**Product**
A joint reducer with its own output bearings, for the base, shoulder or elbow of an industrial robot. A servo motor drives it, and it carries the arm directly.

**Who needs it**
- Robot builders, who fit their own motor, motor plate and grease.
- Repair shops, which buy single units from dealers and need them to fit without rework.

**Goals**
- Volume: 3,000 a year.
- Price: middle of the market. Cost matters, but after accuracy.
- Ratio: 81 with the case held.
- Output torque: 1,078 Nm rated at 15 r/min; 2,695 Nm at every start and stop.
- Input speed: up to 4,050 r/min.
- Tilting moment 2,940 Nm; thrust 10.8 kN.
- Lost motion: 1 arcmin at most, at ±3% of rated torque.
- Stiffness: at least 300 Nm/arcmin in torsion and 1,400 Nm/arcmin in tilt.
- Life: 6,000 hours at rated torque and speed.

**Limits**
- At most 270 mm across, 105 mm high and 20 kg, not counting what sits on the motor shaft.
- Grease must not leak past the turning output. The motor plate and driven link close the two ends.

**Must fit**
- Robot casting: 209 mm bore, twelve M10 bolts on a 226 mm circle.
- Motor plate: 204 H7 bore, 10 mm deep.
- Driven link: its face 67 mm above the casting's bolting face; centred on 184 h7 outside or 80 H7 inside; twelve M12 screws, nine on a 140 mm circle in threes 16° apart, three on a 102 mm circle.
- Motor: 22 mm shaft, 6 mm key, M8 thread in its end; 20 Nm continuous, 50 Nm peak.

# The design

## What the joint has to carry

At 15 r/min the input turns at 15 × 81 = 1,215 r/min, and 4,050 r/min gives 50 r/min out. The start torque is 2.5 times the rated torque and comes with every move, so it sizes teeth and contacts. Rated torque sets the life. The tilting moment sets the output bearings. One arcmin at a radius of 60 mm is only 0.017 mm, so play decides how the pieces are finished.

## Getting 81 to 1 inside a 209 mm bore

| Choice | Taken | Alternative | Why it loses |
|---|---|---|---|
| Reduction | Spur stage, then cycloid discs in 40 pins | Two 9:1 planetary stages | With a 180 mm ring and 18-tooth sun, each mesh carries 2,695 / (6 × 0.0506) = 8.9 kN. On 20 mm of module 1.25 that is about 1,150 MPa at the tooth root |
| | | One cycloid stage, 81 lobes in 82 pins | On a 180 mm circle the pins stand 6.9 mm apart, so 7 mm pins do not fit |
| Cranks | Three | Two | Peak load on an eccentric rises from 6.7 to 10.1 kN; roller life falls to about a quarter |
| Output bearings | Back to back | Face to face | Load lines meet the axis 98 mm apart instead of 187 mm |

A 25-tooth pinion drives three 50-tooth gears, each on a crank. One crank turn moves the discs on by one pin: 1 + 40 × 50/25 = 81. The tooth sum, 75, divides by three, so three gears in the same phase accept one pinion. The cranks sit 1.25 × 75/2 = 46.875 mm from the axis.

## Discs, pins and cranks

Two 39-lobe discs swing 180° apart, so their side forces cancel. The throw is 1.5 mm and the pins are 7 mm on a 165 mm circle. The pin forces act through a point 40 × 1.5 = 60 mm from the axis, so each disc sees 539 / 0.060 = 9.0 kN at rated torque.

Each eccentric takes a third of that, 3.0 kN, plus 3.7 kN from the disc's torque. Once a turn they line up: 6.7 kN rated and 17 kN at start, before the part of the pin load that lies along the throw. Caged sets of seventeen 6 × 10 mm rollers run directly on the eccentrics and in the discs. A separate race would use up radial room, and only 3.4 mm of disc is left between a roller bore and the centre hole.

Each crank turns in two 30204 taper roller bearings, one on either side of the discs. Three posts on the carrier pass through windows in the discs, 1 mm clear over the whole orbit, and hold the second bearing plate.

## Holding the arm

Two 150 × 190 × 20 mm angular contact bearings stand either side of the discs. Their ball rows are 44.2 mm apart, and the 40° contact angle adds 170 × tan 40° = 143 mm. The tilting moment then gives 2,940 / 0.187 = 15.7 kN on each. A ground spacer, 0.08 to 0.10 mm thicker than the measured gap, sets an estimated 22 to 30 kN of preload for tilt stiffness. A rib on each outer ring traps the pins.

Half the torque reaches the carrier through the retaining flange: 1,348 Nm at start. Six M10 12.9 screws at 70 Nm clamp with about 35 kN each. Less 41 kN of preload and thrust, and 3 × 3.5 kN from the crank bearings, friction holds 158.5 kN × 0.15 × 0.056 m = 1,330 Nm. That falls just short, and tilt also pushes the flange sideways with 15.7 kN, so three 10 mm pins share the load.

## Where the arcminute goes

| Source | Play | At the output |
|---|---|---|
| Pins and lobes | 0.004 mm at 58.5 mm | 0.24 arcmin |
| Roller sets | 0.004 mm at 46.9 mm | 0.29 arcmin |
| Spur stage | 0.06 mm at 31.25 mm, divided by 40 | 0.17 arcmin |

The sum, 0.70 arcmin, leaves 0.30 for elastic twist. It calls for ground lobes, bores, grooves and eccentrics, with pins and rollers chosen by grade.

## Motor torque

Each crank is allowed 12 Nm rated, against 9 Nm without friction. The pinion then needs 3 × 12/2 = 18 Nm, and 45 Nm at start. The motor gives 20 and 50 Nm.

## Pieces at 3,000 a year

| Piece | Material | Process and what it asks |
|---|---|---|
| Case | Ductile iron | Sand cast, turned; seats and pin grooves ground in one holding |
| Output carrier, retaining flange | Ductile iron | Sand cast, machined; pin holes and bearing seats finished with the two screwed together |
| Cycloid disc | 16MnCr5 | Forged, machined, carburised, ground; one form serves both places |
| Crankshaft | 16MnCr5 | Turned, hobbed, carburised, ground; a clocking hole sets the phase |
| Spur gear | 16MnCr5 | Turned, broached, hobbed, carburised; two timing holes |
| Input pinion | 16MnCr5 | Turned, slotted, hobbed, carburised; run-outs for both cutters |
| Ring pin | 100Cr6 | Headed, hardened, ground in grades |
| Crank washer, cup shim | C45 | Stamped, hardened, ground flat |
| Preload spacer | C45 | Laser cut, ground to grade |

Bearings, roller sets, circlips, screws, locating pins, lip seal and O-ring are bought. The main bearings and lip seal are sizes made for such reducers. There are no cables inside. The pinion turns in the central bore, in grease, so the robot's cables pass outside.

## Assembly and service

1. Build the pack of discs, cranks, rollers, washers and cones.
2. Fit the upper cups, main bearing and case to the carrier. Lower the pack over the posts and insert the pins.
3. Press in the locating pins; fit the retaining flange with its spacer and bearing; tighten the screws.
4. Fit the lower cups. Read each crank's end play, choose its shim, and close with a circlip.
5. Fit gears, seal and O-ring.

The gears lie in open pockets at the output face. Unbolting the driven link gives access to them, and they have puller threads.

## Check against the brief

| Target | Verdict |
|---|---|
| Ratio 81 | Met |
| 1,078 and 2,695 Nm | To be tested; lobe pressure is estimated at 1,450–1,900 MPa rated and 2,200–2,900 MPa at start. Case-hardened gear steel endures about 1,500 MPa, so at the top of the rated range the discs must be (1,900 / 1,500)² = 1.6 times as wide; the start has to be worked out as well |
| 4,050 r/min | To be tested for heat; the cranks turn at 2,000 r/min in the carrier |
| Tilt and thrust | To be tested; the bearing maker must confirm 15.7 kN with preload and thrust |
| Lost motion 1 arcmin | To be tested; estimate 0.98 at nominal sizes, as the contacts are softer at light load. Rollers half a grade small, by 0.0005 mm, add 0.001 mm at 46.9 mm, or 0.07 arcmin, and break the limit, so the nominal play must be cut before release |
| Stiffness 300 and 1,400 Nm/arcmin | To be tested; estimates 350 and 1,580 |
| Life 6,000 h | Missed: one roller set is estimated at some 10,000 h, but all six together, at the same 90% survival, at about 2,000 h. Three times that life takes 3^0.3 = 1.39 times the load rating, so longer rollers in wider discs must come before release. The six 30204 bearings fall short too: each carries 1,078 / (6 × 0.0469) = 3.8 kN, about 4 kN with the discs' couple, and at a rating of some 28 kN one lasts about 18,000 h, but all six only about 3,700 h. They need at least (6,000 / 3,700)^0.3 = 1.16 times the rating before release, and both factors must be higher still for rollers and bearings to reach 6,000 h together; the driven link's 67 mm is fixed, so the case can only grow downwards, and whether the 13 mm and 2.6 kg still free are enough has to be worked out |
| 270 × 105 mm, 20 kg | Met as drawn: 244 × 92 mm, 17.4 kg; open for the wider discs and stronger crank bearings that torque and life call for; the pinion, not counted, reaches 34 mm below the underside |
| Fits and bolt patterns | Met in diameters and patterns: 209 h7, 204 h7, 184 h7 and 80 H7; twelve 11 mm holes on 226 mm; M12 threads, nine on 140 mm and three on 102 mm; output face 92 − 25 = 67 mm up; pinion bore 22 H7 with a 6 mm keyway. Open at the motor plate: the spigot is as long as the bore is deep, 10 mm, and must be shortened so that the flange seats first |
| Motor torque | Not shown yet: 18 of 20 Nm and 45 of 50 Nm rest on the friction allowance, which has to be measured; whether the 5 Nm left at start can also speed up the motor's own rotor has to be worked out |
| No grease leak | To be tested; the lip runs at 0.48 m/s at most, and the face that seals against the driven link is only 3.1 mm wide outside the gear pockets |
| 3,000 a year, middle price | Processes suit the volume; not costed |

The trade-offs are plain:

- The roller sets cannot grow in diameter without thinning the discs' 3.4 mm walls.
- Eccentrics and grooves are held to a few thousandths of a millimetre, so pieces must be measured and matched.
- The case is only 2 mm thick round the seal.
- The gear pockets leave the 80 mm register as three arcs of 5 to 8 mm, so the 184 mm diameter is the better one to centre on.
- Nothing is sized above 2,695 Nm, so the robot must limit its emergency stop. A robot under repair may not, and a break could drop the arm: before release, everything that carries torque must be sized and tested for the trade's usual five times rated, 5 × 1,078 = 5,390 Nm.

The model does not yet have any of the changes called for before release: it still has the 10 mm rollers in the narrower discs, the 30204 bearings, the 10 mm spigot and the full 0.70 arcmin of play, and nothing in it is sized for 5,390 Nm.

design.py (build123d, millimetres) builds the pieces and their assembly, and ends with product, the parts list, where each made piece names the folder of its shop programs. Its other words: bodies: what moves as one, the first standing still; joins: how the copies of a body hold; joints: a tree, each at 0 in the pose drawn; loops: pins that close a linkage; couples: gears, screws, belts and cables; order: each copy with the way it comes from, and how far; show: about six seconds of the product at work; beside: lies by the product; part_of: the larger machine; yearly: how many are made in a year; spec: the ratings, loads, sizes and flows of such a product; tolerances: datums, sizes and fits that matter, by piece. Part 1 of 2:

FILE: design.py
"""RV joint reducer, size 110E, ratio 81: a spur stage drives three cranks, which swing two cycloid discs in forty pins."""
import math

from build123d import *


# ---- Gearing: ratio = 1 + PINS * GEAR_TEETH / PINION_TEETH = 81 with the case held
MODULE, PRESSURE_ANGLE = 1.25, 20
GEAR_TEETH = 50
PINION_TEETH = 25
BACKLASH = 0.03
CRANKS = 3
CRANK_R = MODULE * (GEAR_TEETH + PINION_TEETH) / 2
PINS, PIN_D, PIN_CIRCLE = 40, 7, 165
LOBES = PINS - 1
THROW = 1.5  # eccentricity of the cranks

# ---- Free play, in mm, with the main bearings preloaded; with the gears' backlash it comes to 0.7 minutes of arc at the output. Pins and rollers are picked by grade to give it
FLANK_GAP, TIP_GAP = 0.001, 0.015  # between pin and lobe, on the working flanks and at tips and roots
GROOVE_PLAY, ROLLER_PLAY = 0.002, 0.004  # on the diameter, of a pin in its groove and of a roller set

# ---- Ratings, in N m and N
RATED_TORQUE, START_TORQUE, CRANK_TORQUE = 1078, 2695, 12
TILTING_MOMENT, THRUST = 2940, 10800

# ---- Pose
CARRIER_ANGLE = 90  # direction of the first crank
CRANK_ANGLE = -226
CASE_ANGLE = CRANK_ANGLE / PINS  # one turn of the cranks moves the case on by one pin
CLIP_ANGLE = -90
SEAL_ANGLE = 2

# ---- Heights above the underside
FACE_Z = 92  # output face; the driven link is bolted to it on liquid gasket
RIM_Z = 77  # mouth of the case
MID_Z = 37.5  # between the discs
DISC_W, DISC_GAP = 10, 2  # a raised ring on each disc bridges half of the gap
DISC_PLAY = 0.1  # between each disc and its main bearing
LAND_HALF = DISC_GAP / 2 + DISC_W + DISC_PLAY  # half the width of the pin ring
PLATE_HALF = 16  # half the room between carrier and retaining flange
EDGE, LEAD = 0.5, 1  # broken edges, lead-in chamfers
RELIEF_W, RELIEF_DEEP = 1.2, 0.4  # grinding reliefs
PRESS = 0.02  # interference of a bearing ring on its ground seat
DRILL_POINT = 140

# ---- Main bearing, angular contact 40 degrees, in a size made for these reducers, with a rib that traps the pins
MAIN_BORE, MAIN_OD, MAIN_W = 150, 190, 20
MAIN_OUTER_W, MAIN_INNER_W = 17, 15
MAIN_RIB_D, MAIN_RIB_W = 154, 2.5
MAIN_BALLS, MAIN_BALL_D, MAIN_BALL_Z = 42, 11.1, 11
MAIN_SHOULDER_D = 166  # the inner ring's back
MAIN_HALF = LAND_HALF + MAIN_W
INNER_SEAT_D, OUTER_SEAT_D = MAIN_BORE + PRESS, MAIN_OD - PRESS

# ---- Crank bearing, tapered rollers 30204
TAPER_BORE, TAPER_OD, TAPER_T = 20, 47, 15.25
TAPER_CONE_W, TAPER_CUP_W, TAPER_CORNER = 14, 12, 1
CUP_SEAT_D = TAPER_OD - PRESS  # N6: a cup moves under about 2 kN
TAPER_ROLLERS, TAPER_ROLLER_D = 14, 6.3
TAPER_RACE_ANGLE, TAPER_LEAN = 13.134, 11.067
TAPER_APEX, TAPER_REACH = -77.809, 87.262  # where its cones meet, and from there to a roller's middle

# ---- Eccentric roller set 32 x 44 x 12
ECCENTRIC_D, ECCENTRIC_W = 32, 12
ROLLERS, ROLLER_D, ROLLER_L = 17, 6, 10  # crowned; C about 32 kN, C0 about 35.5 kN: some 10,000 hours a set at rated torque and speed
CAGE_W, CAGE_T = 11.9, 2.4
DISC_BORE = ECCENTRIC_D + 2 * ROLLER_D

# ---- Circlips: DIN 471 20 x 1.2 on the splines; DIN 472 47 x 1.75 behind the cups
CLIP_T, CLIP_GROOVE_D, CLIP_SLOT = 1.2, 19, 1.3
CLIP_LUG, CLIP_LUG_W, CLIP_BACK, CLIP_HOLE, CLIP_GAP = 4, 4, 2.6, 2, 3.6
BORE_CLIP_T, BORE_CLIP_GROOVE_D, BORE_CLIP_SLOT = 1.75, 49.5, 1.85
BORE_CLIP_LUG, BORE_CLIP_BACK, BORE_CLIP_HOLE, BORE_CLIP_GAP = 6.4, 4.4, 2.5, 7.3

# ---- Lip seal, of the form of DIN 3760 type AS, in a size made for these reducers
SEAL_BORE, SEAL_OD, SEAL_W = 184, 204, 8
SEAL_SINK = 0.5  # below the rim
SEAL_GRIP = 0.3  # on the diameters: its shell is larger than the bore, its lips smaller than the land
SEAL_POCKETS, SEAL_POCKET_SPAN, SEAL_POCKET_DEEP = 12, 8, 0.6  # in its face, where the mould holds the steel shell
SEAL_POCKET_R, SEAL_POCKET_W = 97.5, 2.5

# ---- O-ring 198 x 2.5 on the motor side's spigot, squeezed by a fifth in the motor plate's H7 bore
ORING_BORE, ORING_CORD = 198, 2.5
ORING_GROOVE_D, ORING_GROOVE_W, ORING_Z = 200, 3.4, 5

# ---- Case
FLANGE_D, FLANGE_Z0, FLANGE_Z1 = 244, 10, 25
WALL_D = 208
BAND_D, BAND_Z = 209, 41  # h7 spigot for the arm
SPIGOT_D = 204  # h7 spigot for the motor plate
RIM_EDGE, FOOT_FILLET = 0.3, 0.8
BOLTS, BOLT_CIRCLE, BOLT_HOLE = 12, 226, 11  # ISO 273 clearance for M10
INDEX_HOLE, INDEX_ANGLE = 9, 45  # two reamed holes
JACK_D, JACK_PITCH, JACK_ANGLE = 10, 1.5, 135  # two jacking threads
LAND_D = 164.6  # the grooves wrap just over half of each pin
GROOVE_D = PIN_D + GROOVE_PLAY  # ground, with a lead-in at both ends
GROOVE_CIRCLE = PIN_CIRCLE - 0.015  # in the bare case: the main bearings' press and preload widen it to the pins' circle
SEAL_SEAT_Z = RIM_Z - SEAL_SINK - SEAL_W

# ---- Output carrier
POCKET_D, POCKET_Z, POCKET_CHAMFER = 80, 75, 1.5
REGISTER_D, REGISTER_Z = 80, 89  # H7 register for the driven link
RECESS_D = 70  # blunts the tips between the pockets
CENTRE_BORE = 40
OUTPUT_D, OUTPUT_PITCH = 12, 1.75
OUTPUT_DEEP, OUTPUT_DRILL, OUTPUT_DRILLED = 18, 10.2, 21
OUTPUT_OUTER_R, OUTPUT_INNER_R, OUTPUT_SPREAD = 70, 51, 16
MOUTH = 0.4  # countersink of tapped and reamed holes
POST_Z = MID_Z - PLATE_HALF  # the posts' ends, on which the retaining flange seats
POST_ANGLE = 180 / CRANKS  # the posts stand midway between the cranks
POST_INNER_R, POST_OUTER_R, POST_SPREAD, POST_CORNER = 42, 56, 16.5, 10  # centres and radius of a post's corners
SCREW_D, SCREW_PITCH, SCREW_L, SCREW_HEAD_D, SCREW_KEY = 10, 1.5, 30, 16, 8  # ISO 4762 M10 x 30, class 12.9
SCREW_TAPPED, SCREW_DRILLED = 23, 28
DOWEL_D, DOWEL_L, DOWEL_LEAD = 10.01, 30, 2
DOWEL_THREAD, DOWEL_THREAD_L = 6, 10
DOWEL_HOLE, DOWEL_PILOT, DOWEL_REAMED, DOWEL_DRILLED = 10, 9.8, 14, 15  # a light press; the pin stops on the flat floor
DOWEL_OFFSET = 3  # one pin stands further out, so that the halves go together only as they were bored

# ---- Retaining flange and preload spacer
RETAINER_Z = 0.5
SCREW_HOLE, COUNTERBORE_D, COUNTERBORE_DEEP = 11, 18, 11
LIP_D = 160  # short and thick: it bears the main bearings' thrust
SHIM_T, SHIM_BORE = 1, 150.4  # ground to grade, 0.08 to 0.10 over the measured gap, for 22 to 30 kN of preload on the main bearings
SCREW_Z = RETAINER_Z + COUNTERBORE_DEEP

# ---- Cycloid disc and ring pin
DISC_HOLE = 43
DISC_RING_OD, DISC_RING_BORE = 154, 140  # the discs run on each other on these rings
DISC_T = DISC_W + DISC_GAP / 2
WINDOW_CORNER = POST_CORNER + THROW + 1  # a millimetre clear of the post over the whole orbit
LOBE_PHASE = -90 / LOBES  # a quarter pitch, so that a disc turned over is its own partner
LOBE_POINTS = 48
PIN_L, PIN_EDGE = 21.8, 0.4  # pins are ground in grades of 0.001, to 0.006 over and under size

# ---- Crankshaft, its washers and its shim
CRANK_Z0, CRANK_Z1 = 8.5, 87
JOURNAL_D = TAPER_BORE + PRESS
JOURNAL_END_Z, SPLINE_Z = 66, 74.5
WAIST_D, WAIST_W = 28, 2  # a round-bottomed groove parts the eccentrics for grinding
NECK_D, NECK_FILLET = 16, 1  # run-out for the hob
SPLINE_TEETH, SPLINE_SHIFT, SPLINE_D = 14, 0.8, 19.9  # involute spline 20 x 14 x 1.25 after JIS D 2001, hobbed to a gear's full depth
SPLINE_PHASE = 180 / SPLINE_TEETH  # a gap points along the upper eccentric
CENTRE_D, CENTRE_PILOT, CENTRE_DEEP = 5, 2.5, 5  # 60 degree centre holes
CLOCK_HOLE, CLOCK_R, CLOCK_EDGE = 3, 6, 0.2  # clocking hole in the lower end: spline and eccentrics are all cut in phase with it
CLOCK_PILOT, CLOCK_REAMED, CLOCK_DRILLED = 2.8, 4.5, 5
WASHER_OD, WASHER_BORE, WASHER_T = 42, 20.2, 2  # guides the roller cages
CUP_SHIM_OD, CUP_SHIM_BORE, CUP_SHIM_T = 46.8, 37, 1.5  # behind the last cup, ground to grade (1.0 to 1.9) for 0.01 to 0.03 of preload
CONE_HALF = ECCENTRIC_W + WASHER_T
CUP_HALF = CONE_HALF + TAPER_T
UPPER_GROOVE_Z = MID_Z + CUP_HALF + BORE_CLIP_T  # the grooves' outer walls, which bear the circlips
LOWER_GROOVE_Z = MID_Z - CUP_HALF - CUP_SHIM_T - BORE_CLIP_T

# ---- Spur gear
GEAR_Z, GEAR_W = 76.5, 7
GEAR_D = MODULE * (GEAR_TEETH + 2)
GEAR_RECESS_D, GEAR_RECESS = 30, 0.5
GEAR_BORE, GEAR_SPLINE_D, SPLINE_LEAD = 17.5, 20.3, 0.4
SPLINE_GRIP = 0.005  # gears and cranks are paired by size after hardening, 0 to 0.01 tight on the flanks; the circlips hold the gear
GEAR_HOLE_R, TIMING_HOLE = 19, 5
PULLER_D, PULLER_PITCH = 6, 1
CLIP_LOW_Z, CLIP_HIGH_Z = GEAR_Z + GEAR_RECESS, GEAR_Z + GEAR_W - GEAR_RECESS  # the faces that the circlips hold

# ---- Input pinion, supplied loose for the customer's motor
PINION_L, PINION_W = 120, 12
PINION_D = MODULE * (PINION_TEETH + 2)
HUB_D, HUB_L, SHANK_D = 38, 45, 27
MOTOR_BORE, MOTOR_BORE_L = 22, 30  # H7 for a 22 mm servo shaft
KEY_W, KEY_TO = 6, 13.8  # DIN 6885 key 6 x 6
CHIP_ROOM_D, CHIP_ROOM_W = 29, 6
DRAW_HOLE, DRAW_HEAD_D, DRAW_HEAD_DEEP = 9, 15, 9  # for an ISO 4762 M8 draw bolt
PINION_Y = 146

UP = (Align.CENTER, Align.CENTER, Align.MIN)
DOWN = (Align.CENTER, Align.CENTER, Align.MAX)
ABOVE, BELOW = (0, 0, 1), (0, 0, -1)


def polar(radius, angle):
    return radius * math.cos(math.radians(angle)), radius * math.sin(math.radians(angle))


def ring_of(radius, count, start=0):
    return [polar(radius, start + 360 * k / count) for k in range(count)]


CRANK_PLACES = ring_of(CRANK_R, CRANKS)
OUTPUT_PLACES = [*(p for side in (-1, 0, 1) for p in ring_of(OUTPUT_OUTER_R, CRANKS, POST_ANGLE + side * OUTPUT_SPREAD)), *ring_of(OUTPUT_INNER_R, CRANKS, POST_ANGLE)]
SCREW_PLACES = [p for side in (-1, 1) for p in ring_of(POST_OUTER_R, CRANKS, POST_ANGLE + side * POST_SPREAD)]
DOWEL_PLACES = [polar(POST_INNER_R + out, POST_ANGLE + 360 * k / CRANKS) for k, out in enumerate((0, DOWEL_OFFSET, 0))]
PIN_PLACES = ring_of(PIN_CIRCLE / 2, PINS)
GROOVE_PLACES = ring_of(GROOVE_CIRCLE / 2, PINS)
BOLT_PLACES = ring_of(BOLT_CIRCLE / 2, BOLTS)
INDEX_PLACES = ring_of(BOLT_CIRCLE / 2, 2, INDEX_ANGLE)
JACK_PLACES = ring_of(BOLT_CIRCLE / 2, 2, JACK_ANGLE)
PULLER_PLACES = ring_of(GEAR_HOLE_R, 2)
TIMING_PLACES = ring_of(GEAR_HOLE_R, 2, 90)
CLOCK_PLACE = polar(CLOCK_R, 0)


def at_height(places, z):
    return [(x, y, z) for x, y in places]


def from_below(places, z):
    return [Pos(x, y, z) * Rot(180, 0, 0) for x, y in places]


def point_length(d, angle=DRILL_POINT):
    return d / 2 / math.tan(math.radians(angle / 2))


def turned(*corners):
    """A body of revolution about z, from the (radius, height) corners of its half section."""
    with BuildPart() as body:
        with BuildSketch(Plane.XZ):
            Polygon(*corners, align=None)
        revolve(axis=Axis.Z)
    return body.part


def blind_hole(d, deep, pilot, drilled, point=DRILL_POINT, edge=MOUTH):
    """The room of a countersunk hole, tapped or reamed to d, with its pilot and drill point; it runs down from z = 0."""
    return turned((0, 0), (d / 2 + edge, 0), (d / 2, -edge), (d / 2, -deep), (pilot / 2, -deep), (pilot / 2, -drilled), (0, -drilled - point_length(pilot, point)))


def through_hole(d, length, edge=MOUTH):
    """The room of a hole that is countersunk at both ends; it runs up from z = 0."""
    return turned((0, 0), (d / 2 + edge, 0), (d / 2, edge), (d / 2, length - edge), (d / 2 + edge, length), (0, length))


def flank(teeth, root_d, tip_d, shift=0.0, thinner=0.0, steps=5):
    """One involute flank from root to tip, as (radius, degrees from the middle of the tooth)."""
    pressure = math.radians(PRESSURE_ANGLE)
    base = MODULE * teeth / 2 * math.cos(pressure)
    at_base = (math.pi / 2 + 2 * shift * math.tan(pressure) - thinner / MODULE) / teeth + math.tan(pressure) - pressure
    radii = [(root_d + (tip_d - root_d) * k / (steps - 1)) / 2 for k in range(steps)]
    rolls = [math.acos(min(base / r, 1)) for r in radii]
    return [(r, math.degrees(at_base - math.tan(roll) + roll)) for r, roll in zip(radii, rolls)]


def all_round(pitch, count):
    """The face that count copies of one pitch of an outline close."""
    with BuildSketch() as face:
        with BuildLine():
            add([edge.rotate(Axis.Z, 360 * k / count) for k in range(count) for edge in pitch.edges()])
        make_face()
    return face.sketch


def toothed(teeth, side, phase=0.0):
    """The outline of a gear or spline with that flank; one tooth points along phase."""
    (root, root_half), (tip, tip_half) = side[0], side[-1]
    with BuildLine() as tooth:
        Spline(*[polar(r, phase - half) for r, half in side])
        CenterArc((0, 0), tip, phase - tip_half, 2 * tip_half)
        Spline(*[polar(r, phase + half) for r, half in reversed(side)])
        CenterArc((0, 0), root, phase + root_half, 360 / teeth - 2 * root_half)
    return all_round(tooth.line, teeth)


def root_d(teeth, shift=0.0):
    return MODULE * (teeth + 2 * shift - 2.5)


def spline_bore_flank():
    return flank(SPLINE_TEETH, GEAR_BORE, GEAR_SPLINE_D, SPLINE_SHIFT, SPLINE_GRIP)


def lobe_point(share, off=0.0):
    """A point of the disc's ground rim, or off outside it, share pitches on from a root: the shortened epicycloid, offset by the pin's radius.
    It is eased only where a pin has little lever, so that the pins on the loaded side share the torque."""
    turn = 360 * share / LOBES
    arm, crank = Vector(polar(PIN_CIRCLE / 2, turn + LOBE_PHASE)), Vector(polar(THROW, PINS * turn + LOBE_PHASE))
    pin, outward = arm - crank, (arm - PINS * crank).normalized()
    lever = pin.cross(outward).length / (THROW * LOBES)
    gap = FLANK_GAP + (TIP_GAP - FLANK_GAP) * (1 - lever**2) ** 4
    return pin - (PIN_D / 2 + gap - off) * outward


def lobe_stations(count):
    """count steps of share from tip to tip, closest in the root, where the rim turns fastest."""
    return [0.2 * u + 0.3 * u**3 for u in (2 * k / count - 1 for k in range(count + 1))]


def post_corners():
    return polar(POST_INNER_R, POST_ANGLE), polar(POST_OUTER_R, POST_ANGLE - POST_SPREAD), polar(POST_OUTER_R, POST_ANGLE + POST_SPREAD)


def post_outline(corner):
    """The three posts, or the discs' windows round them: triangles with an arched back and corners of that radius."""
    inner, right, left = post_corners()
    with BuildSketch() as one:
        with BuildLine():
            Polyline(left, inner, right)
            RadiusArc(right, left, -POST_OUTER_R)
        make_face()
        offset(amount=corner)
    with BuildSketch() as three:
        with PolarLocations(0, CRANKS):
            add(one.sketch)
    return three.sketch


def make_case():
    seat, low, high = OUTER_SEAT_D / 2, MID_Z - LAND_HALF, MID_Z + LAND_HALF
    groove_low, groove_high = ORING_Z - ORING_GROOVE_W / 2, ORING_Z + ORING_GROOVE_W / 2
    outside = [(SPIGOT_D / 2 - LEAD, 0), (SPIGOT_D / 2, LEAD), (SPIGOT_D / 2, groove_low), (ORING_GROOVE_D / 2, groove_low),
               (ORING_GROOVE_D / 2, groove_high), (SPIGOT_D / 2, groove_high), (SPIGOT_D / 2, FLANGE_Z0),
               (FLANGE_D / 2 - LEAD, FLANGE_Z0), (FLANGE_D / 2, FLANGE_Z0 + LEAD), (FLANGE_D / 2, FLANGE_Z1 - LEAD), (FLANGE_D / 2 - LEAD, FLANGE_Z1),
               (BAND_D / 2, FLANGE_Z1), (BAND_D / 2, BAND_Z - EDGE), (WALL_D / 2, BAND_Z), (WALL_D / 2, RIM_Z - RIM_EDGE), (WALL_D / 2 - RIM_EDGE, RIM_Z)]
    inside = [(SEAL_OD / 2 + RIM_EDGE, RIM_Z), (SEAL_OD / 2, RIM_Z - LEAD), (SEAL_OD / 2, SEAL_SEAT_Z), (seat + LEAD, SEAL_SEAT_Z), (seat, SEAL_SEAT_Z - LEAD),
              (seat, high + RELIEF_W), (seat + RELIEF_DEEP, high + RELIEF_W), (seat + RELIEF_DEEP, high), (LAND_D / 2, high),
              (LAND_D / 2, low), (seat + RELIEF_DEEP, low), (seat + RELIEF_DEEP, low - RELIEF_W), (seat, low - RELIEF_W), (seat, LEAD), (seat + LEAD, 0)]
    pin_groove = through_hole(GROOVE_D, high - low, RIM_EDGE)
    with BuildPart() as case:
        add(turned(*outside, *inside))
        fillet(case.edges().filter_by_position(Axis.Z, FLANGE_Z1, FLANGE_Z1).filter_by(GeomType.CIRCLE).sort_by(SortBy.RADIUS)[0], FOOT_FILLET)
        with Locations(*at_height(GROOVE_PLACES, low)):
            add(pin_groove, mode=Mode.SUBTRACT)
        for places, d in ((BOLT_PLACES, BOLT_HOLE), (INDEX_PLACES, INDEX_HOLE), (JACK_PLACES, JACK_D)):
            hole = through_hole(d, FLANGE_Z1 - FLANGE_Z0)
            with Locations(*at_height(places, FLANGE_Z0)):
                add(hole, mode=Mode.SUBTRACT)
    return case.part


def crank_seat(length, wall):
    """The room of a cup's bore; it runs up from the plate's inner face at z = 0, and its circlip groove ends at wall."""
    groove = wall - BORE_CLIP_SLOT
    r, deep = CUP_SEAT_D / 2, BORE_CLIP_GROOVE_D / 2
    return turned((0, 0), (r + EDGE, 0), (r, EDGE), (r, groove), (deep, groove), (deep, groove + BORE_CLIP_SLOT), (r, groove + BORE_CLIP_SLOT),
                  (r, length - EDGE), (r + EDGE, length), (0, length))


def make_output_carrier():
    under, shoulder, post_end = MID_Z + PLATE_HALF, MID_Z + MAIN_HALF, POST_Z
    bore, seat, land = CENTRE_BORE / 2, INNER_SEAT_D / 2, SEAL_BORE / 2
    plate = turned((bore, under), (seat - LEAD, under), (seat, under + LEAD), (seat, shoulder - RELIEF_W), (seat - RELIEF_DEEP, shoulder - RELIEF_W), (seat - RELIEF_DEEP, shoulder),
                   (land - EDGE, shoulder), (land, shoulder + EDGE), (land, FACE_Z - EDGE), (land - EDGE, FACE_Z),
                   (REGISTER_D / 2 + EDGE, FACE_Z), (REGISTER_D / 2, FACE_Z - EDGE), (REGISTER_D / 2, REGISTER_Z), (RECESS_D / 2, REGISTER_Z), (RECESS_D / 2, POCKET_Z),
                   (bore + LEAD, POCKET_Z), (bore, POCKET_Z - LEAD))
    pocket = turned((0, POCKET_Z), (POCKET_D / 2, POCKET_Z), (POCKET_D / 2, FACE_Z - POCKET_CHAMFER), (POCKET_D / 2 + POCKET_CHAMFER, FACE_Z), (0, FACE_Z))
    posts, cup_seat = post_outline(POST_CORNER), crank_seat(POCKET_Z - under, UPPER_GROOVE_Z - under)
    output_hole = blind_hole(OUTPUT_D, OUTPUT_DEEP, OUTPUT_DRILL, OUTPUT_DRILLED)
    screw_hole = blind_hole(SCREW_D, SCREW_TAPPED, SCREW_D - SCREW_PITCH, SCREW_DRILLED)
    dowel_hole = blind_hole(DOWEL_HOLE, DOWEL_REAMED, DOWEL_PILOT, DOWEL_DRILLED, point=180)
    with BuildPart() as carrier:
        add(plate)
        extrude(Pos(0, 0, post_end) * posts, amount=under - post_end, dir=ABOVE)
        for place in CRANK_PLACES:
            with Locations(place):
                add(pocket, mode=Mode.SUBTRACT)
        with Locations(*at_height(CRANK_PLACES, under)):
            add(cup_seat, mode=Mode.SUBTRACT)
        with Locations(*at_height(OUTPUT_PLACES, FACE_Z)):
            add(output_hole, mode=Mode.SUBTRACT)
        with Locations(*from_below(SCREW_PLACES, post_end)):
            add(screw_hole, mode=Mode.SUBTRACT)
        with Locations(*from_below(DOWEL_PLACES, post_end)):
            add(dowel_hole, mode=Mode.SUBTRACT)
    return carrier.part


def make_retaining_flange():
    top, shoulder = POST_Z, MID_Z - MAIN_HALF - SHIM_T
    bore, seat, lip = CENTRE_BORE / 2, INNER_SEAT_D / 2, LIP_D / 2
    plate = turned((bore + EDGE, RETAINER_Z), (lip - EDGE, RETAINER_Z), (lip, RETAINER_Z + EDGE), (lip, shoulder), (seat - RELIEF_DEEP, shoulder),
                   (seat - RELIEF_DEEP, shoulder + RELIEF_W), (seat, shoulder + RELIEF_W), (seat, top - LEAD), (seat - LEAD, top),
                   (bore + EDGE, top), (bore, top - EDGE), (bore, RETAINER_Z + EDGE))
    cup_seat, dowel_hole = crank_seat(top - RETAINER_Z, top - LOWER_GROOVE_Z), through_hole(DOWEL_HOLE, top - RETAINER_Z)
    with BuildPart() as flange:
        add(plate)
        with Locations(*from_below(CRANK_PLACES, top)):
            add(cup_seat, mode=Mode.SUBTRACT)
        with Locations(*from_below(SCREW_PLACES, RETAINER_Z)):
            CounterBoreHole(SCREW_HOLE / 2, COUNTERBORE_D / 2, COUNTERBORE_DEEP)
        with Locations(*at_height(DOWEL_PLACES, RETAINER_Z)):
            add(dowel_hole, mode=Mode.SUBTRACT)
    return flange.part


def make_cycloid_disc():
    with BuildLine() as lobe:  # from tip to tip
        Spline(*[lobe_point(share) for share in lobe_stations(LOBE_POINTS)])
    rim, windows = all_round(lobe.line, LOBES), post_outline(WINDOW_CORNER)
    centre_hole, bearing_bore = through_hole(DISC_HOLE, DISC_W, LEAD), through_hole(DISC_BORE, DISC_W, RIM_EDGE)
    with BuildPart() as disc:
        extrude(rim, amount=DISC_W, dir=ABOVE)
        with BuildSketch(Plane.XY.offset(DISC_W)):  # the ring that runs on the other disc
            Circle(DISC_RING_OD / 2)
            Circle(DISC_RING_BORE / 2, mode=Mode.SUBTRACT)
        extrude(amount=DISC_GAP / 2)
        extrude(windows, amount=DISC_W, dir=ABOVE, mode=Mode.SUBTRACT)
        add(centre_hole, mode=Mode.SUBTRACT)
        with Locations(*CRANK_PLACES):
            add(bearing_bore, mode=Mode.SUBTRACT)
    return disc.part


def make_crankshaft():
    journal, spline, neck, groove = JOURNAL_D / 2, SPLINE_D / 2, NECK_D / 2, CLIP_GROOVE_D / 2
    low, high, cone = MID_Z - ECCENTRIC_W, MID_Z + ECCENTRIC_W, point_length(CENTRE_D - CENTRE_PILOT, 60)
    centre = [(CENTRE_D / 2, 0), (CENTRE_PILOT / 2, cone), (CENTRE_PILOT / 2, CENTRE_DEEP), (0, CENTRE_DEEP + point_length(CENTRE_PILOT))]
    shaft = turned(*[(r, CRANK_Z0 + z) for r, z in reversed(centre)], (journal - EDGE, CRANK_Z0), (journal, CRANK_Z0 + EDGE),
                   (journal, low - RELIEF_W), (journal - RELIEF_DEEP, low - RELIEF_W), (journal - RELIEF_DEEP, low), (WAIST_D / 2, low),
                   (WAIST_D / 2, high), (journal - RELIEF_DEEP, high), (journal - RELIEF_DEEP, high + RELIEF_W), (journal, high + RELIEF_W),
                   (journal, JOURNAL_END_Z - EDGE), (journal - EDGE, JOURNAL_END_Z), (neck, JOURNAL_END_Z), (neck, SPLINE_Z), (spline, SPLINE_Z),
                   (spline, CLIP_LOW_Z - CLIP_SLOT), (groove, CLIP_LOW_Z - CLIP_SLOT), (groove, CLIP_LOW_Z), (spline, CLIP_LOW_Z),
                   (spline, CLIP_HIGH_Z), (groove, CLIP_HIGH_Z), (groove, CLIP_HIGH_Z + CLIP_SLOT), (spline, CLIP_HIGH_Z + CLIP_SLOT),
                   (spline, CRANK_Z1 - RIM_EDGE), (spline - RIM_EDGE, CRANK_Z1), *[(r, CRANK_Z1 - z) for r, z in centre])
    teeth = toothed(SPLINE_TEETH, flank(SPLINE_TEETH, root_d(SPLINE_TEETH, SPLINE_SHIFT), GEAR_SPLINE_D, SPLINE_SHIFT), SPLINE_PHASE)
    clock_hole = blind_hole(CLOCK_HOLE, CLOCK_REAMED, CLOCK_PILOT, CLOCK_DRILLED, point=118, edge=CLOCK_EDGE)
    with BuildPart() as crank:
        add(shaft)
        fillet(crank.edges().filter_by_position(Axis.Z, JOURNAL_END_Z, JOURNAL_END_Z).filter_by(GeomType.CIRCLE).sort_by(SortBy.RADIUS)[0], NECK_FILLET)
        with Locations((THROW, 0, high)):
            Cylinder(ECCENTRIC_D / 2, ECCENTRIC_W - WAIST_W / 2, align=DOWN)
        with Locations((-THROW, 0, low)):
            Cylinder(ECCENTRIC_D / 2, ECCENTRIC_W - WAIST_W / 2, align=UP)
        rims = [e for e in crank.edges().filter_by(GeomType.CIRCLE) if math.isclose(e.radius, ECCENTRIC_D / 2)]
        chamfer([e for e in rims if abs(e.center().Z - MID_Z) > WAIST_W], EDGE)  # lead-ins for the rollers
        with Locations((0, 0, MID_Z)):
            Torus(WAIST_D / 2, WAIST_W / 2, mode=Mode.SUBTRACT)
        with BuildSketch(Plane.XY.offset(SPLINE_Z)):  # the gaps of the spline
            Circle(WAIST_D / 2)
            add(teeth, mode=Mode.SUBTRACT)
        extrude(amount=CRANK_Z1 - SPLINE_Z, mode=Mode.SUBTRACT)
        with Locations(*from_below([CLOCK_PLACE], CRANK_Z0)):
            add(clock_hole, mode=Mode.SUBTRACT)
    return crank.part


def make_spur_gear():
    teeth = toothed(GEAR_TEETH, flank(GEAR_TEETH, root_d(GEAR_TEETH), GEAR_D, thinner=BACKLASH))
    bore = toothed(SPLINE_TEETH, spline_bore_flank(), SPLINE_PHASE)
    recess = turned((0, 0), (GEAR_RECESS_D / 2, 0), (GEAR_RECESS_D / 2 - GEAR_RECESS, GEAR_RECESS), (GEAR_SPLINE_D / 2 + RIM_EDGE, GEAR_RECESS),
                    (GEAR_BORE / 2 - RIM_EDGE, GEAR_RECESS + SPLINE_LEAD), (0, GEAR_RECESS + SPLINE_LEAD))  # with the spline's lead-in
    with BuildPart() as gear:
        extrude(teeth, amount=GEAR_W, dir=ABOVE)
        extrude(bore, amount=GEAR_W, dir=ABOVE, mode=Mode.SUBTRACT)
        with Locations((0, 0, 0), *from_below([(0, 0)], GEAR_W)):
            add(recess, mode=Mode.SUBTRACT)
        with Locations(*at_height(TIMING_PLACES, GEAR_W)):
            Hole(TIMING_HOLE / 2)
        with Locations(*at_height(PULLER_PLACES, GEAR_W)):
            CounterSinkHole(PULLER_D / 2, PULLER_D / 2 + RIM_EDGE, counter_sink_angle=90)
    return gear.part


def make_input_pinion():
    hub, shank, bore, room, head = HUB_D / 2, SHANK_D / 2, MOTOR_BORE / 2, CHIP_ROOM_D / 2, DRAW_HEAD_D / 2
    teeth_z, floor = PINION_L - PINION_W, MOTOR_BORE_L + CHIP_ROOM_W
    blank = turned((bore + EDGE, 0), (hub - LEAD, 0), (hub, LEAD), (hub, HUB_L), (shank, HUB_L + hub - shank), (shank, teeth_z),
                   (PINION_D / 2, teeth_z), (PINION_D / 2, PINION_L - LEAD), (PINION_D / 2 - LEAD, PINION_L),
                   (head, PINION_L), (head, PINION_L - DRAW_HEAD_DEEP), (DRAW_HOLE / 2, PINION_L - DRAW_HEAD_DEEP), (DRAW_HOLE / 2, floor),
                   (room, floor), (room, MOTOR_BORE_L), (bore, MOTOR_BORE_L), (bore, EDGE))
    teeth = toothed(PINION_TEETH, flank(PINION_TEETH, root_d(PINION_TEETH), PINION_D + EDGE, thinner=BACKLASH))
    with BuildPart() as pinion:
        add(blank)
        with BuildSketch(Plane.XY.offset(teeth_z)):  # the gaps between the teeth
            Circle(hub)
            add(teeth, mode=Mode.SUBTRACT)
        extrude(amount=PINION_W, mode=Mode.SUBTRACT)
        Box(KEY_TO, KEY_W, MOTOR_BORE_L, align=(Align.MIN, Align.CENTER, Align.MIN), mode=Mode.SUBTRACT)
    return pinion.part


def make_ring_pin():
    with BuildPart() as pin:
        Cylinder(PIN_D / 2, PIN_L, align=UP)
        chamfer(pin.edges().filter_by(GeomType.CIRCLE), PIN_EDGE)
    return pin.part


def flat_ring(outer, bore, thickness):
    with BuildPart() as ring:
        with BuildSketch():
            Circle(outer / 2)
            Circle(bore / 2, mode=Mode.SUBTRACT)
        extrude(amount=thickness)
    return ring.part


def make_crank_washer():
    return flat_ring(WASHER_OD, WASHER_BORE, WASHER_T)


def make_cup_shim():
    return flat_ring(CUP_SHIM_OD, CUP_SHIM_BORE, CUP_SHIM_T)


def make_preload_spacer():
    return flat_ring(LIP_D, SHIM_BORE, SHIM_T)


# ---- Bought parts. A main bearing has its rib on z = 0 and its inner ring's back at MAIN_W.
MAIN_PITCH_R = (MAIN_BORE + MAIN_OD) / 4


def main_ring(*corners):
    with BuildPart() as ring:
        with BuildSketch(Plane.XZ):
            Polygon(*corners, align=None)
            with Locations((MAIN_PITCH_R, MAIN_BALL_Z)):
                Circle(MAIN_BALL_D / 2 + 0.02, mode=Mode.SUBTRACT)  # the raceway
        revolve(axis=Axis.Z)
    return ring.part


def make_main_bearing_outer_ring():
    outer, shoulder, low_side = MAIN_OD / 2, MAIN_PITCH_R + 0.2 * MAIN_BALL_D, MAIN_PITCH_R + 0.48 * MAIN_BALL_D
    return main_ring((MAIN_RIB_D / 2, 0), (outer - EDGE, 0), (outer, EDGE), (outer, MAIN_OUTER_W - EDGE), (outer - EDGE, MAIN_OUTER_W), (low_side, MAIN_OUTER_W),
                     (low_side, MAIN_BALL_Z), (shoulder, MAIN_BALL_Z), (shoulder, MAIN_RIB_W), (MAIN_RIB_D / 2, MAIN_RIB_W))


def make_main_bearing_inner_ring():
    bore, shoulder, low_side, front = MAIN_BORE / 2, MAIN_SHOULDER_D / 2, MAIN_PITCH_R - 0.48 * MAIN_BALL_D, MAIN_W - MAIN_INNER_W
    return main_ring((bore + EDGE, front), (low_side, front), (low_side, MAIN_BALL_Z), (shoulder, MAIN_BALL_Z), (shoulder, MAIN_W),
                     (bore + EDGE, MAIN_W), (bore, MAIN_W - EDGE), (bore, front + EDGE))


def make_main_bearing_balls():
    with BuildPart() as balls:
        with BuildSketch(Plane.XZ):  # the cage
            with Locations((MAIN_PITCH_R, MAIN_BALL_Z + 0.2 * MAIN_BALL_D)):
                Rectangle(0.25 * MAIN_BALL_D, 0.8 * MAIN_BALL_D)
        revolve(axis=Axis.Z)
        with Locations((0, 0, MAIN_BALL_Z)):
            with PolarLocations(MAIN_PITCH_R, MAIN_BALLS):
                Sphere(MAIN_BALL_D / 2)
    return balls.part


def make_crank_bearing_cup():
    slope = math.tan(math.radians(TAPER_RACE_ANGLE))
    with BuildPart() as cup:
        Cylinder(TAPER_OD / 2, TAPER_CUP_W, align=UP)
        fillet(cup.edges().filter_by(GeomType.CIRCLE).sort_by(Axis.Z)[0], TAPER_CORNER)
        Cone(0.04 - TAPER_APEX * slope, 0.04 + (TAPER_CUP_W - TAPER_APEX) * slope, TAPER_CUP_W, align=UP, mode=Mode.SUBTRACT)
    return cup.part


def make_crank_bearing_cone():
    half = math.radians(TAPER_RACE_ANGLE - TAPER_LEAN)  # a roller's own taper
    slope, long, front = math.tan(math.radians(TAPER_LEAN) - half), 0.68 * TAPER_CONE_W, TAPER_T - TAPER_CONE_W
    low, high = TAPER_T - 0.87 * TAPER_CONE_W, TAPER_T - 0.19 * TAPER_CONE_W  # the raceway lies between two ribs
    r_low, r_high = ((z - TAPER_APEX) * slope + 0.05 for z in (low, high))
    cage, sheet, rib = (TAPER_BORE + TAPER_OD) / 4 + 0.2 * TAPER_ROLLER_D, 0.12 * TAPER_ROLLER_D, 0.35 * TAPER_ROLLER_D
    flare = 0.41 * TAPER_CONE_W * math.tan(math.radians(TAPER_LEAN))
    with BuildPart() as cone:
        with Locations((0, 0, (low + high) / 2)):
            Cone(cage - flare, cage + flare, 0.82 * TAPER_CONE_W)
            Cone(cage - flare - sheet, cage + flare - sheet, 0.82 * TAPER_CONE_W, mode=Mode.SUBTRACT)
        with Locations(*[Rot(0, 0, 360 * k / TAPER_ROLLERS) * Pos(0, 0, TAPER_APEX) * Rot(0, TAPER_LEAN, 0) * Pos(0, 0, TAPER_REACH) for k in range(TAPER_ROLLERS)]):
            Cone((TAPER_REACH - long / 2) * math.tan(half), (TAPER_REACH + long / 2) * math.tan(half), long)
        with BuildSketch(Plane.XZ):
            Polygon((TAPER_BORE / 2, front), (r_low + sheet, front), (r_low + sheet, low), (r_low, low), (r_high, high),
                    (r_high + rib, high), (r_high + rib, TAPER_T), (TAPER_BORE / 2, TAPER_T), align=None)
        revolve(axis=Axis.Z)
        fillet(cone.edges().filter_by(GeomType.CIRCLE).group_by(Axis.Z)[-1].sort_by(SortBy.RADIUS)[0], TAPER_CORNER)
    return cone.part


def make_eccentric_roller_set():
    middle = (ECCENTRIC_D + ROLLER_D) / 2
    with BuildPart() as rollers:
        Cylinder(middle + CAGE_T / 2, CAGE_W)  # the cage
        Cylinder(middle - CAGE_T / 2, CAGE_W, mode=Mode.SUBTRACT)
        with PolarLocations(middle, ROLLERS):
            Cylinder((ROLLER_D - ROLLER_PLAY / 2) / 2, ROLLER_L)
    return rollers.part


def make_gear_circlip():
    inner, across = CLIP_GROOVE_D / 2, (CLIP_GAP + CLIP_LUG_W) / 2
    down = math.sqrt((inner + CLIP_LUG - CLIP_HOLE) ** 2 - across**2)
    with BuildPart() as clip:
        with BuildSketch() as flat:
            with Locations((0, 0.2 * CLIP_BACK)):
                Circle(inner + 0.8 * CLIP_BACK)  # off centre: the ring thins towards its lugs
            with Locations((-across, -0.6 * inner), (across, -0.6 * inner)):
                Rectangle(CLIP_LUG_W, inner + CLIP_LUG, align=(Align.CENTER, Align.MAX))
            Circle(inner + CLIP_LUG, mode=Mode.INTERSECT)
            Circle(inner, mode=Mode.SUBTRACT)
            Rectangle(CLIP_GAP, inner + 2 * CLIP_LUG, align=(Align.CENTER, Align.MAX), mode=Mode.SUBTRACT)
            fillet(flat.vertices(), 0.15 * CLIP_BACK)
            with Locations((-across, -down), (across, -down)):
                Circle(CLIP_HOLE / 2, mode=Mode.SUBTRACT)  # for the pliers
        extrude(amount=CLIP_T)
    return clip.part


def make_bore_circlip():
    outer = BORE_CLIP_GROOVE_D / 2
    reach, across = outer - BORE_CLIP_LUG + BORE_CLIP_HOLE, BORE_CLIP_GAP / 2 + BORE_CLIP_HOLE
    turn = math.asin(across / reach)
    with BuildPart() as clip:
        with BuildSketch() as flat:
            Circle(outer + BORE_CLIP_BACK)
            with Locations((0, -0.2 * BORE_CLIP_BACK)):
                Circle(outer - 0.8 * BORE_CLIP_BACK, mode=Mode.SUBTRACT)  # off centre: the ring thins towards its lugs
            with Locations(Rot(0, 0, math.degrees(turn)) * Pos(-BORE_CLIP_GAP / 4, -outer)):
                Rectangle(2 * BORE_CLIP_HOLE + BORE_CLIP_GAP / 2, 2 * BORE_CLIP_LUG)
            mirror(about=Plane.YZ)
            Circle(outer, mode=Mode.INTERSECT)
            Rectangle(BORE_CLIP_GAP, 2 * outer, align=(Align.CENTER, Align.MAX), mode=Mode.SUBTRACT)
            fillet(flat.vertices(), 0.2 * BORE_CLIP_BACK)
            with Locations(*[(side * across, -reach * math.cos(turn)) for side in (-1, 1)]):
                Circle(BORE_CLIP_HOLE / 2, mode=Mode.SUBTRACT)  # for the pliers
        extrude(amount=BORE_CLIP_T)
    return clip.part


def make_main_seal():
    """Its air side lies on z = 0; the corners are shares of its radial height and of its width."""
    face = [(0.18, 0), (0.3, 0), (0.33, 0.06), (0.38, 0.06), (0.41, 0), (0.72, 0), (0.75, 0.05), (0.93, 0.05)]
    shell = [(1, 0.13), (1, 0.9), (0.93, 1), (0.76, 1), (0.72, 0.95), (0.72, 0.28)]
    lips = [(0.24, 0.28), (0.2, 0.42), (0.24, 0.56), (0.33, 0.6), (0.33, 0.74), (0.29, 0.88), (0.24, 0.95), (0.18, 0.95), (0, 0.72), (0.16, 0.28), (0, 0.1), (0, 0.04)]
    ring = turned(*[((SEAL_BORE - SEAL_GRIP + out * (SEAL_OD - SEAL_BORE + 2 * SEAL_GRIP)) / 2, deep * SEAL_W) for out, deep in face + shell + lips])
    with BuildPart() as pocket:
        with BuildSketch(Plane.XZ):
            with Locations((SEAL_POCKET_R, 0)):
                Rectangle(SEAL_POCKET_W, 2 * SEAL_POCKET_DEEP)
        revolve(axis=Axis.Z, revolution_arc=SEAL_POCKET_SPAN)
    with BuildPart() as seal:
        add(ring)
        with PolarLocations(0, SEAL_POCKETS, -SEAL_POCKET_SPAN / 2):
            add(pocket.part, mode=Mode.SUBTRACT)
    return seal.part


def make_o_ring():
    """As it lies, stretched over the floor of its groove."""
    with BuildPart() as ring:
        Torus((ORING_GROOVE_D + ORING_CORD) / 2, ORING_CORD / 2)
    return ring.part


def make_carrier_screw():
    with BuildPart() as screw:
        Cylinder(SCREW_HEAD_D / 2, SCREW_D, align=UP)
        chamfer(screw.edges().sort_by(Axis.Z)[-1], 0.1 * SCREW_D)
        Cylinder(SCREW_D / 2, SCREW_L, align=DOWN)
        chamfer(screw.edges().sort_by(Axis.Z)[0], 0.4 * SCREW_PITCH)
        with BuildSketch(Plane.XY.offset(SCREW_D)):
            RegularPolygon(SCREW_KEY / 2, 6, major_radius=False)
        extrude(amount=-0.55 * SCREW_D, mode=Mode.SUBTRACT)
    return screw.part


def make_locating_pin():
    with BuildPart() as pin:
        with Locations((0, 0, DOWEL_LEAD)):
            Cylinder(DOWEL_D / 2, DOWEL_L - DOWEL_LEAD, align=UP)
        fillet(pin.edges().sort_by(Axis.Z)[-1], 0.08 * DOWEL_D)
        Cone(DOWEL_D / 2 - DOWEL_LEAD * math.tan(math.radians(15)), DOWEL_D / 2, DOWEL_LEAD, align=UP)
        with Locations((0, 0, DOWEL_L)):
            Hole(DOWEL_THREAD / 2, DOWEL_THREAD_L)
    return pin.part


# ---- Places in the assembly
OVER = Rot(180, 0, 0)
CASE, CARRIER = Rot(0, 0, CASE_ANGLE), Rot(0, 0, CARRIER_ANGLE)
CRANK_AXES = ring_of(CRANK_R, CRANKS, CARRIER_ANGLE)
CRANK_SPOTS = [Pos(x, y) * Rot(0, 0, CRANK_ANGLE) for x, y in CRANK_AXES]
SEAT_SPOTS = [CARRIER * Rot(0, 0, 360 * k / CRANKS) * Pos(CRANK_R, 0) * Rot(0, 0, 90) for k in range(CRANKS)]
PINION_TILT = math.degrees(math.atan((HUB_D - PINION_D) / 2 / (PINION_L - LEAD - HUB_L)))


def both_sides(half):
    """That far above the middle of the discs, and turned over as far below it."""
    return Pos(0, 0, MID_Z + half), Pos(0, 0, MID_Z - half) * OVER


def eccentric_axis(crank, side):
    """A point on the axis of a crank's upper (1) or lower (-1) eccentric."""
    (x, y), (dx, dy) = CRANK_AXES[crank - 1], polar(side * THROW, CRANK_ANGLE)
    return [x + dx, y + dy, MID_Z + side * (DISC_GAP + DISC_W) / 2]

if __name__ == "__main__":
    disc, crank, gear, pin = make_cycloid_disc(), make_crankshaft(), make_spur_gear(), make_ring_pin()
    outer_ring, inner_ring, balls = make_main_bearing_outer_ring(), make_main_bearing_inner_ring(), make_main_bearing_balls()
    cup, cone, rollers, washer, shim = make_crank_bearing_cup(), make_crank_bearing_cone(), make_eccentric_roller_set(), make_crank_washer(), make_cup_shim()
    gear_clip, bore_clip, screw, dowel = make_gear_circlip(), make_bore_circlip(), make_carrier_screw(), make_locating_pin()
    assembly = Compound(children=[
        CASE * make_case(),  # Case-1
        *[CASE * Pos(x, y, MID_Z - PIN_L / 2) * pin for x, y in PIN_PLACES],  # Ring pin
        Pos(0, 0, RIM_Z - SEAL_SINK) * Rot(0, 0, SEAL_ANGLE) * OVER * make_main_seal(),  # Main seal-1
        Pos(0, 0, ORING_Z) * make_o_ring(),  # Spigot O-ring-1
        *[side * outer_ring for side in both_sides(LAND_HALF)],  # Main bearing outer ring
        *[side * balls for side in both_sides(LAND_HALF)],  # Main bearing balls
        *[side * inner_ring for side in both_sides(LAND_HALF)],  # Main bearing inner ring
        CARRIER * make_output_carrier(),  # Output carrier-1
        CARRIER * make_retaining_flange(),  # Retaining flange-1
        Pos(0, 0, MID_Z - MAIN_HALF - SHIM_T) * make_preload_spacer(),  # Preload spacer-1
        *[CARRIER * place * screw for place in from_below(SCREW_PLACES, SCREW_Z)],  # Carrier screw, thread lock
        *[CARRIER * place * dowel for place in from_below(DOWEL_PLACES, POST_Z + DOWEL_DRILLED)],  # Locating pin
        *[Pos(polar(throw, CRANK_ANGLE)) * CARRIER * side * OVER * disc for throw, side in zip((THROW, -THROW), both_sides(DISC_T))],  # Cycloid disc
        *[spot * crank for spot in CRANK_SPOTS],  # Crankshaft
        *[spot * Pos(side * THROW, 0, MID_Z + side * ECCENTRIC_W / 2) * rollers for side in (1, -1) for spot in CRANK_SPOTS],  # Eccentric roller set
        *[spot * side * washer for side in both_sides(ECCENTRIC_W) for spot in CRANK_SPOTS],  # Crank washer
        *[spot * side * OVER * cone for side in both_sides(CUP_HALF) for spot in CRANK_SPOTS],  # Crank bearing cone
        *[spot * side * OVER * cup for side in both_sides(CUP_HALF) for spot in SEAT_SPOTS],  # Crank bearing cup
        *[spot * Pos(0, 0, LOWER_GROOVE_Z + BORE_CLIP_T) * shim for spot in SEAT_SPOTS],  # Cup shim
        *[spot * Pos(0, 0, z) * bore_clip for z in (UPPER_GROOVE_Z - BORE_CLIP_T, LOWER_GROOVE_Z) for spot in SEAT_SPOTS],  # Bore circlip
        *[spot * Pos(0, 0, GEAR_Z) * gear for spot in CRANK_SPOTS],  # Spur gear
        *[Pos(x, y, z) * Rot(0, 0, CLIP_ANGLE) * gear_clip for z in (CLIP_HIGH_Z, CLIP_LOW_Z - CLIP_T) for x, y in CRANK_AXES],  # Gear circlip
        Pos(0, PINION_Y, 0) * Rot(0, 90 + PINION_TILT, 0) * Pos(-HUB_D / 2, 0, -HUB_L) * make_input_pinion(),  # Input pinion-1
    ])


def copies(name, numbers):
    return [f"{name}-{n}" for n in numbers]


def thread(d, pitch, place, z0, z1):
    return {"male": False, "d": d, "pitch": pitch, "from": [*place, z0], "to": [*place, z1]}


UPPER, LOWER, ALL_SIX = (1, 2, 3), (4, 5, 6), range(1, 7)  # copies above and below the discs; crank n has n and n + 3
MAIN_BEARING = "angular contact ball bearing 150 x 190 x 20, 40 degrees, with pin rib"
CRANK_BEARING = "taper roller bearing 30204, 20 x 47 x 15.25"
MAIN_PARTS = ("Main bearing outer ring", "Main bearing balls", "Main bearing inner ring")
SHOULDER_R, CLIP_WALL_R = OUTER_SEAT_D / 2 - 4, (CUP_SEAT_D + BORE_CLIP_GROOVE_D) / 4  # where faces are measured
UPPER_CUP_Z, LOWER_CUP_Z = (MID_Z + side * (CUP_HALF - TAPER_CUP_W / 2) for side in (1, -1))  # where the cup seats are measured
IRON, GEAR_STEEL, BEARING_STEEL, RING_STEEL = "ductile iron", "case-hardening steel 16MnCr5", "bearing steel 100Cr6", "steel C45"

product = {
    "name": "RV joint reducer 110E, ratio 81",
    "yearly": 3000,
    "part_of": "industrial robot",
    "beside": ["Input pinion-1"],  # delivered loose; on the robot's motor it enters from below and meshes with all three gears
    "pieces": {
        "Case": {"folder": "case", "material": IRON, "finish": "bright steel"},
        "Output carrier": {"folder": "output_carrier", "material": IRON, "finish": "bright steel",
                           "threads": [thread(SCREW_D, SCREW_PITCH, p, POST_Z, POST_Z + SCREW_TAPPED) for p in SCREW_PLACES]},
        "Retaining flange": {"folder": "retaining_flange", "material": IRON, "finish": "bright steel"},
        "Cycloid disc": {"folder": "cycloid_disc", "material": GEAR_STEEL, "finish": "ground steel"},
        "Crankshaft": {"folder": "crankshaft", "material": GEAR_STEEL, "finish": "ground steel"},
        "Spur gear": {"folder": "spur_gear", "material": GEAR_STEEL, "finish": "ground steel"},
        "Input pinion": {"folder": "input_pinion", "material": GEAR_STEEL, "finish": "ground steel"},
        "Ring pin": {"folder": "ring_pin", "material": BEARING_STEEL, "finish": "ground steel"},
        "Crank washer": {"folder": "crank_washer", "material": RING_STEEL, "finish": "ground steel"},
        "Cup shim": {"folder": "cup_shim", "material": RING_STEEL, "finish": "ground steel"},
        "Preload spacer": {"folder": "preload_spacer", "material": RING_STEEL, "finish": "ground steel"},
        "Main bearing outer ring": {"bought": MAIN_BEARING, "material": BEARING_STEEL, "finish": "ground steel", "grams": 520},
        "Main bearing balls": {"bought": MAIN_BEARING, "material": "bearing steel 100Cr6 balls in a cage", "finish": "bright steel", "grams": 260},
        "Main bearing inner ring": {"bought": MAIN_BEARING, "material": BEARING_STEEL, "finish": "ground steel", "grams": 350},
        "Crank bearing cup": {"bought": CRANK_BEARING, "material": BEARING_STEEL, "finish": "ground steel", "grams": 40},
        "Crank bearing cone": {"bought": CRANK_BEARING, "material": "bearing steel 100Cr6 ring and rollers, pressed steel cage", "finish": "ground steel", "grams": 80},
        "Eccentric roller set": {"bought": "needle roller and cage bearing for reducer cranks 32 x 44 x 12, 17 crowned rollers 6 x 10, in grades of 0.001", "material": "bearing steel 100Cr6 rollers in a steel cage", "finish": "bright steel", "grams": 46},
        "Gear circlip": {"bought": "shaft circlip DIN 471 20 x 1.2, groove 19 x 1.3", "material": "spring steel", "finish": "dark grey steel", "grams": 1.3},
        "Bore circlip": {"bought": "bore circlip DIN 472 47 x 1.75, groove 49.5 x 1.85", "material": "spring steel", "finish": "blackened spring steel", "grams": 6.5},
        "Main seal": {"bought": "rotary shaft seal 184 x 204 x 8, type AS, nbr", "material": "rubber NBR", "finish": "black rubber", "grams": 110},
        "Spigot O-ring": {"bought": f"O-ring {ORING_BORE} x {ORING_CORD}, NBR 70, ISO 3601", "material": "rubber NBR", "finish": "black rubber", "grams": 4},
        "Carrier screw, thread lock": {"bought": "ISO4762 M10x30", "finish": "blackened steel"},
        "Locating pin": {"bought": "hardened dowel pin with M6 puller thread and air flat, 10 m6 x 30, ISO 8735", "material": "hardened steel, 60 HRC", "finish": "ground steel", "grams": 16},
    },
    "bodies": {
        "case": ["Case-1", "Main seal-1", "Spigot O-ring-1", *copies("Ring pin", range(1, PINS + 1)), *copies("Main bearing outer ring", (1, 2))],
        "carrier": ["Output carrier-1", "Retaining flange-1", "Preload spacer-1", *copies("Main bearing inner ring", (1, 2)), *copies("Main bearing balls", (1, 2)),
                    *copies("Carrier screw, thread lock", ALL_SIX), *copies("Locating pin", UPPER), *copies("Crank bearing cup", ALL_SIX), *copies("Cup shim", UPPER), *copies("Bore circlip", ALL_SIX)],
        **{f"crank {n}": [f"Crankshaft-{n}", f"Spur gear-{n}",
                          *(c for name in ("Eccentric roller set", "Crank washer", "Crank bearing cone", "Gear circlip") for c in copies(name, (n, n + CRANKS)))] for n in UPPER},
        "upper disc": ["Cycloid disc-1"],
        "lower disc": ["Cycloid disc-2"],
    },
    "joins": [
        ["Main seal-1", "Case-1", "press"],
        *[[ring, "Case-1", "press"] for ring in copies("Main bearing outer ring", (1, 2))],
        ["Main bearing inner ring-1", "Output carrier-1", "press"],
        ["Main bearing inner ring-2", "Retaining flange-1", "press"],
        *[[dowel, half, "press"] for dowel in copies("Locating pin", UPPER) for half in ("Output carrier-1", "Retaining flange-1")],
        *[[f"Crank bearing cup-{n}", "Output carrier-1" if n in UPPER else "Retaining flange-1", "press"] for n in ALL_SIX],
        *[[f"Bore circlip-{n}", "Output carrier-1" if n in UPPER else "Retaining flange-1", "snap"] for n in ALL_SIX],
        *[[f"Crank bearing cone-{k}", f"Crankshaft-{n}", "press"] for n in UPPER for k in (n, n + CRANKS)],
        *[[f"Gear circlip-{k}", f"Crankshaft-{n}", "snap"] for n in UPPER for k in (n, n + CRANKS)],
    ],
    "joints": [
        {"name": "output", "type": "hinge", "on": "case", "moves": "carrier", "at": [0, 0, MID_Z], "axis": ABOVE},
        *[{"name": f"crank {n}", "type": "hinge", "on": "carrier", "moves": f"crank {n}", "at": [*CRANK_AXES[n - 1], MID_Z], "axis": ABOVE} for n in UPPER],
        {"name": "upper disc", "type": "hinge", "on": "crank 1", "moves": "upper disc", "at": eccentric_axis(1, 1), "axis": ABOVE},
        {"name": "lower disc", "type": "hinge", "on": "crank 1", "moves": "lower disc", "at": eccentric_axis(1, -1), "axis": ABOVE},
    ],
    "loops": [{"between": [body, f"crank {n}"], "at": eccentric_axis(n, side), "axis": ABOVE} for body, side in (("upper disc", 1), ("lower disc", -1)) for n in (2, 3)],
    "couples": [{"follows": "output", "drive": "crank 1", "ratio": -1 / PINS, "between": ["Cycloid disc-1", "Ring pin-12"]}],
    "order": [
        {"group": "disc pack", "steps": [
            {"put": ["Cycloid disc-2"]},
            {"put": ["Cycloid disc-1"], "from": ABOVE, "travel": 15},
            {"put": copies("Crankshaft", UPPER), "from": ABOVE, "travel": 50},
            *[step for numbers, way in ((UPPER, ABOVE), (LOWER, BELOW)) for step in
              ({"put": copies(name, numbers), "from": way, "travel": 55} for name in ("Eccentric roller set", "Crank washer", "Crank bearing cone"))],
        ]},
        {"group": "retainer", "steps": [
            {"put": ["Retaining flange-1"]},
            {"put": ["Preload spacer-1"], "from": ABOVE, "travel": 25},
            {"put": [f"{name}-2" for name in MAIN_PARTS], "from": ABOVE, "travel": 25},
        ]},
        {"put": ["Output carrier-1"]},
        {"put": copies("Bore circlip", UPPER), "from": ABOVE, "travel": 35},
        {"put": copies("Crank bearing cup", UPPER), "from": BELOW, "travel": 55},
        {"put": [f"{name}-1" for name in MAIN_PARTS], "from": BELOW, "travel": 55},
        {"put": ["Case-1"], "from": BELOW, "travel": 65},
        {"put": ["@disc pack"], "from": BELOW, "travel": 95},
        {"put": copies("Ring pin", range(1, PINS + 1)), "from": BELOW, "travel": 55},  # the case is 10 K warmer than the discs, in place of the preload to come
        {"put": copies("Locating pin", UPPER), "from": BELOW, "travel": 45},  # they stand out of the posts, and clock the retaining flange as it comes
        {"put": ["@retainer"], "from": BELOW, "travel": 35},
        {"put": copies("Carrier screw, thread lock", ALL_SIX), "from": BELOW, "travel": 50},
        # The last cups are pressed to a depth stop just short of the rollers. Each crank's end play is then read, and gives the grade of its shim;
        # the ram takes shim, cup and circlip on until the circlip snaps in
        {"put": copies("Crank bearing cup", LOWER), "from": BELOW, "travel": 30},
        {"put": copies("Cup shim", UPPER), "from": BELOW, "travel": 15},
        {"put": copies("Bore circlip", LOWER), "from": BELOW, "travel": 15},
        {"put": copies("Gear circlip", LOWER), "from": ABOVE, "travel": 25},
        {"put": copies("Spur gear", UPPER), "from": ABOVE, "travel": 25},
        {"put": copies("Gear circlip", UPPER), "from": ABOVE, "travel": 15},
        {"put": ["Main seal-1"], "from": ABOVE, "travel": 30},
        {"put": ["Spigot O-ring-1"], "from": BELOW, "travel": 15},
        {"put": ["Input pinion-1"], "from": ABOVE, "travel": 40},
    ],
    "tolerances": {
        # Bearing seats, shoulders and pin grooves are ground in one holding; the grooves are placed from the common axis of the two seats
        "Case": {"general": "ISO 2768-mK", "datums": [[SHOULDER_R, 0, MID_Z - LAND_HALF], *[[OUTER_SEAT_D / 2, 0, MID_Z + side * (LAND_HALF + MAIN_W / 2)] for side in (-1, 1)]],
                 "features": [{"at": [OUTER_SEAT_D / 2, 0, MID_Z - LAND_HALF - MAIN_W / 2], "size": "JS5", "ra": 0.8},
                              {"at": [OUTER_SEAT_D / 2, 0, MID_Z + LAND_HALF + MAIN_W / 2], "size": "JS5", "position": 0.012, "ra": 0.8},
                              {"at": [SHOULDER_R, 0, MID_Z + LAND_HALF], "place": 0.02},
                              *[{"at": [*p, MID_Z], "d": GROOVE_D, "size": [-0.002, 0.002], "position": 0.005, "ra": 0.4} for p in GROOVE_PLACES],
                              {"at": [SEAL_OD / 2, 0, SEAL_SEAT_Z + SEAL_W / 2], "size": "H8", "position": 0.1, "ra": 1.6},
                              {"at": [BAND_D / 2, 0, (FLANGE_Z1 + BAND_Z) / 2], "size": "h7", "position": 0.04},
                              {"at": [SPIGOT_D / 2, 0, FLANGE_Z0 - 2], "size": "h7", "position": 0.04},
                              {"at": [ORING_GROOVE_D / 2, 0, ORING_Z], "size": "h9", "ra": 1.6}]},
        "Output carrier": {"general": "ISO 2768-mK", "datums": [[*polar(POST_OUTER_R, POST_ANGLE), POST_Z], [INNER_SEAT_D / 2, 0, MID_Z + MAIN_HALF - MAIN_INNER_W / 2], [*CRANK_PLACES[0], UPPER_CUP_Z]],
                           "features": [{"at": [INNER_SEAT_D / 2, 0, MID_Z + MAIN_HALF - MAIN_INNER_W / 2], "size": "js5", "ra": 0.8},
                                        {"at": [SEAL_BORE / 2, 0, RIM_Z], "size": "h7", "position": 0.02, "ra": 0.4}, {"at": [*polar(REGISTER_D / 2, POST_ANGLE), REGISTER_Z + 1], "size": "H7"},
                                        {"at": [MAIN_SHOULDER_D / 2 - 2, 0, MID_Z + MAIN_HALF], "place": 0.05},
                                        *[{"at": [*p, POST_Z + DOWEL_REAMED / 2], "size": [-0.006, 0.002], "position": 0.05} for p in DOWEL_PLACES],
                                        *[{"at": [*p, UPPER_CUP_Z], "size": "JS6", "position": 0.01} for p in CRANK_PLACES],
                                        *[{"at": [x + CLIP_WALL_R, y, UPPER_GROOVE_Z], "place": 0.05} for x, y in CRANK_PLACES]]},
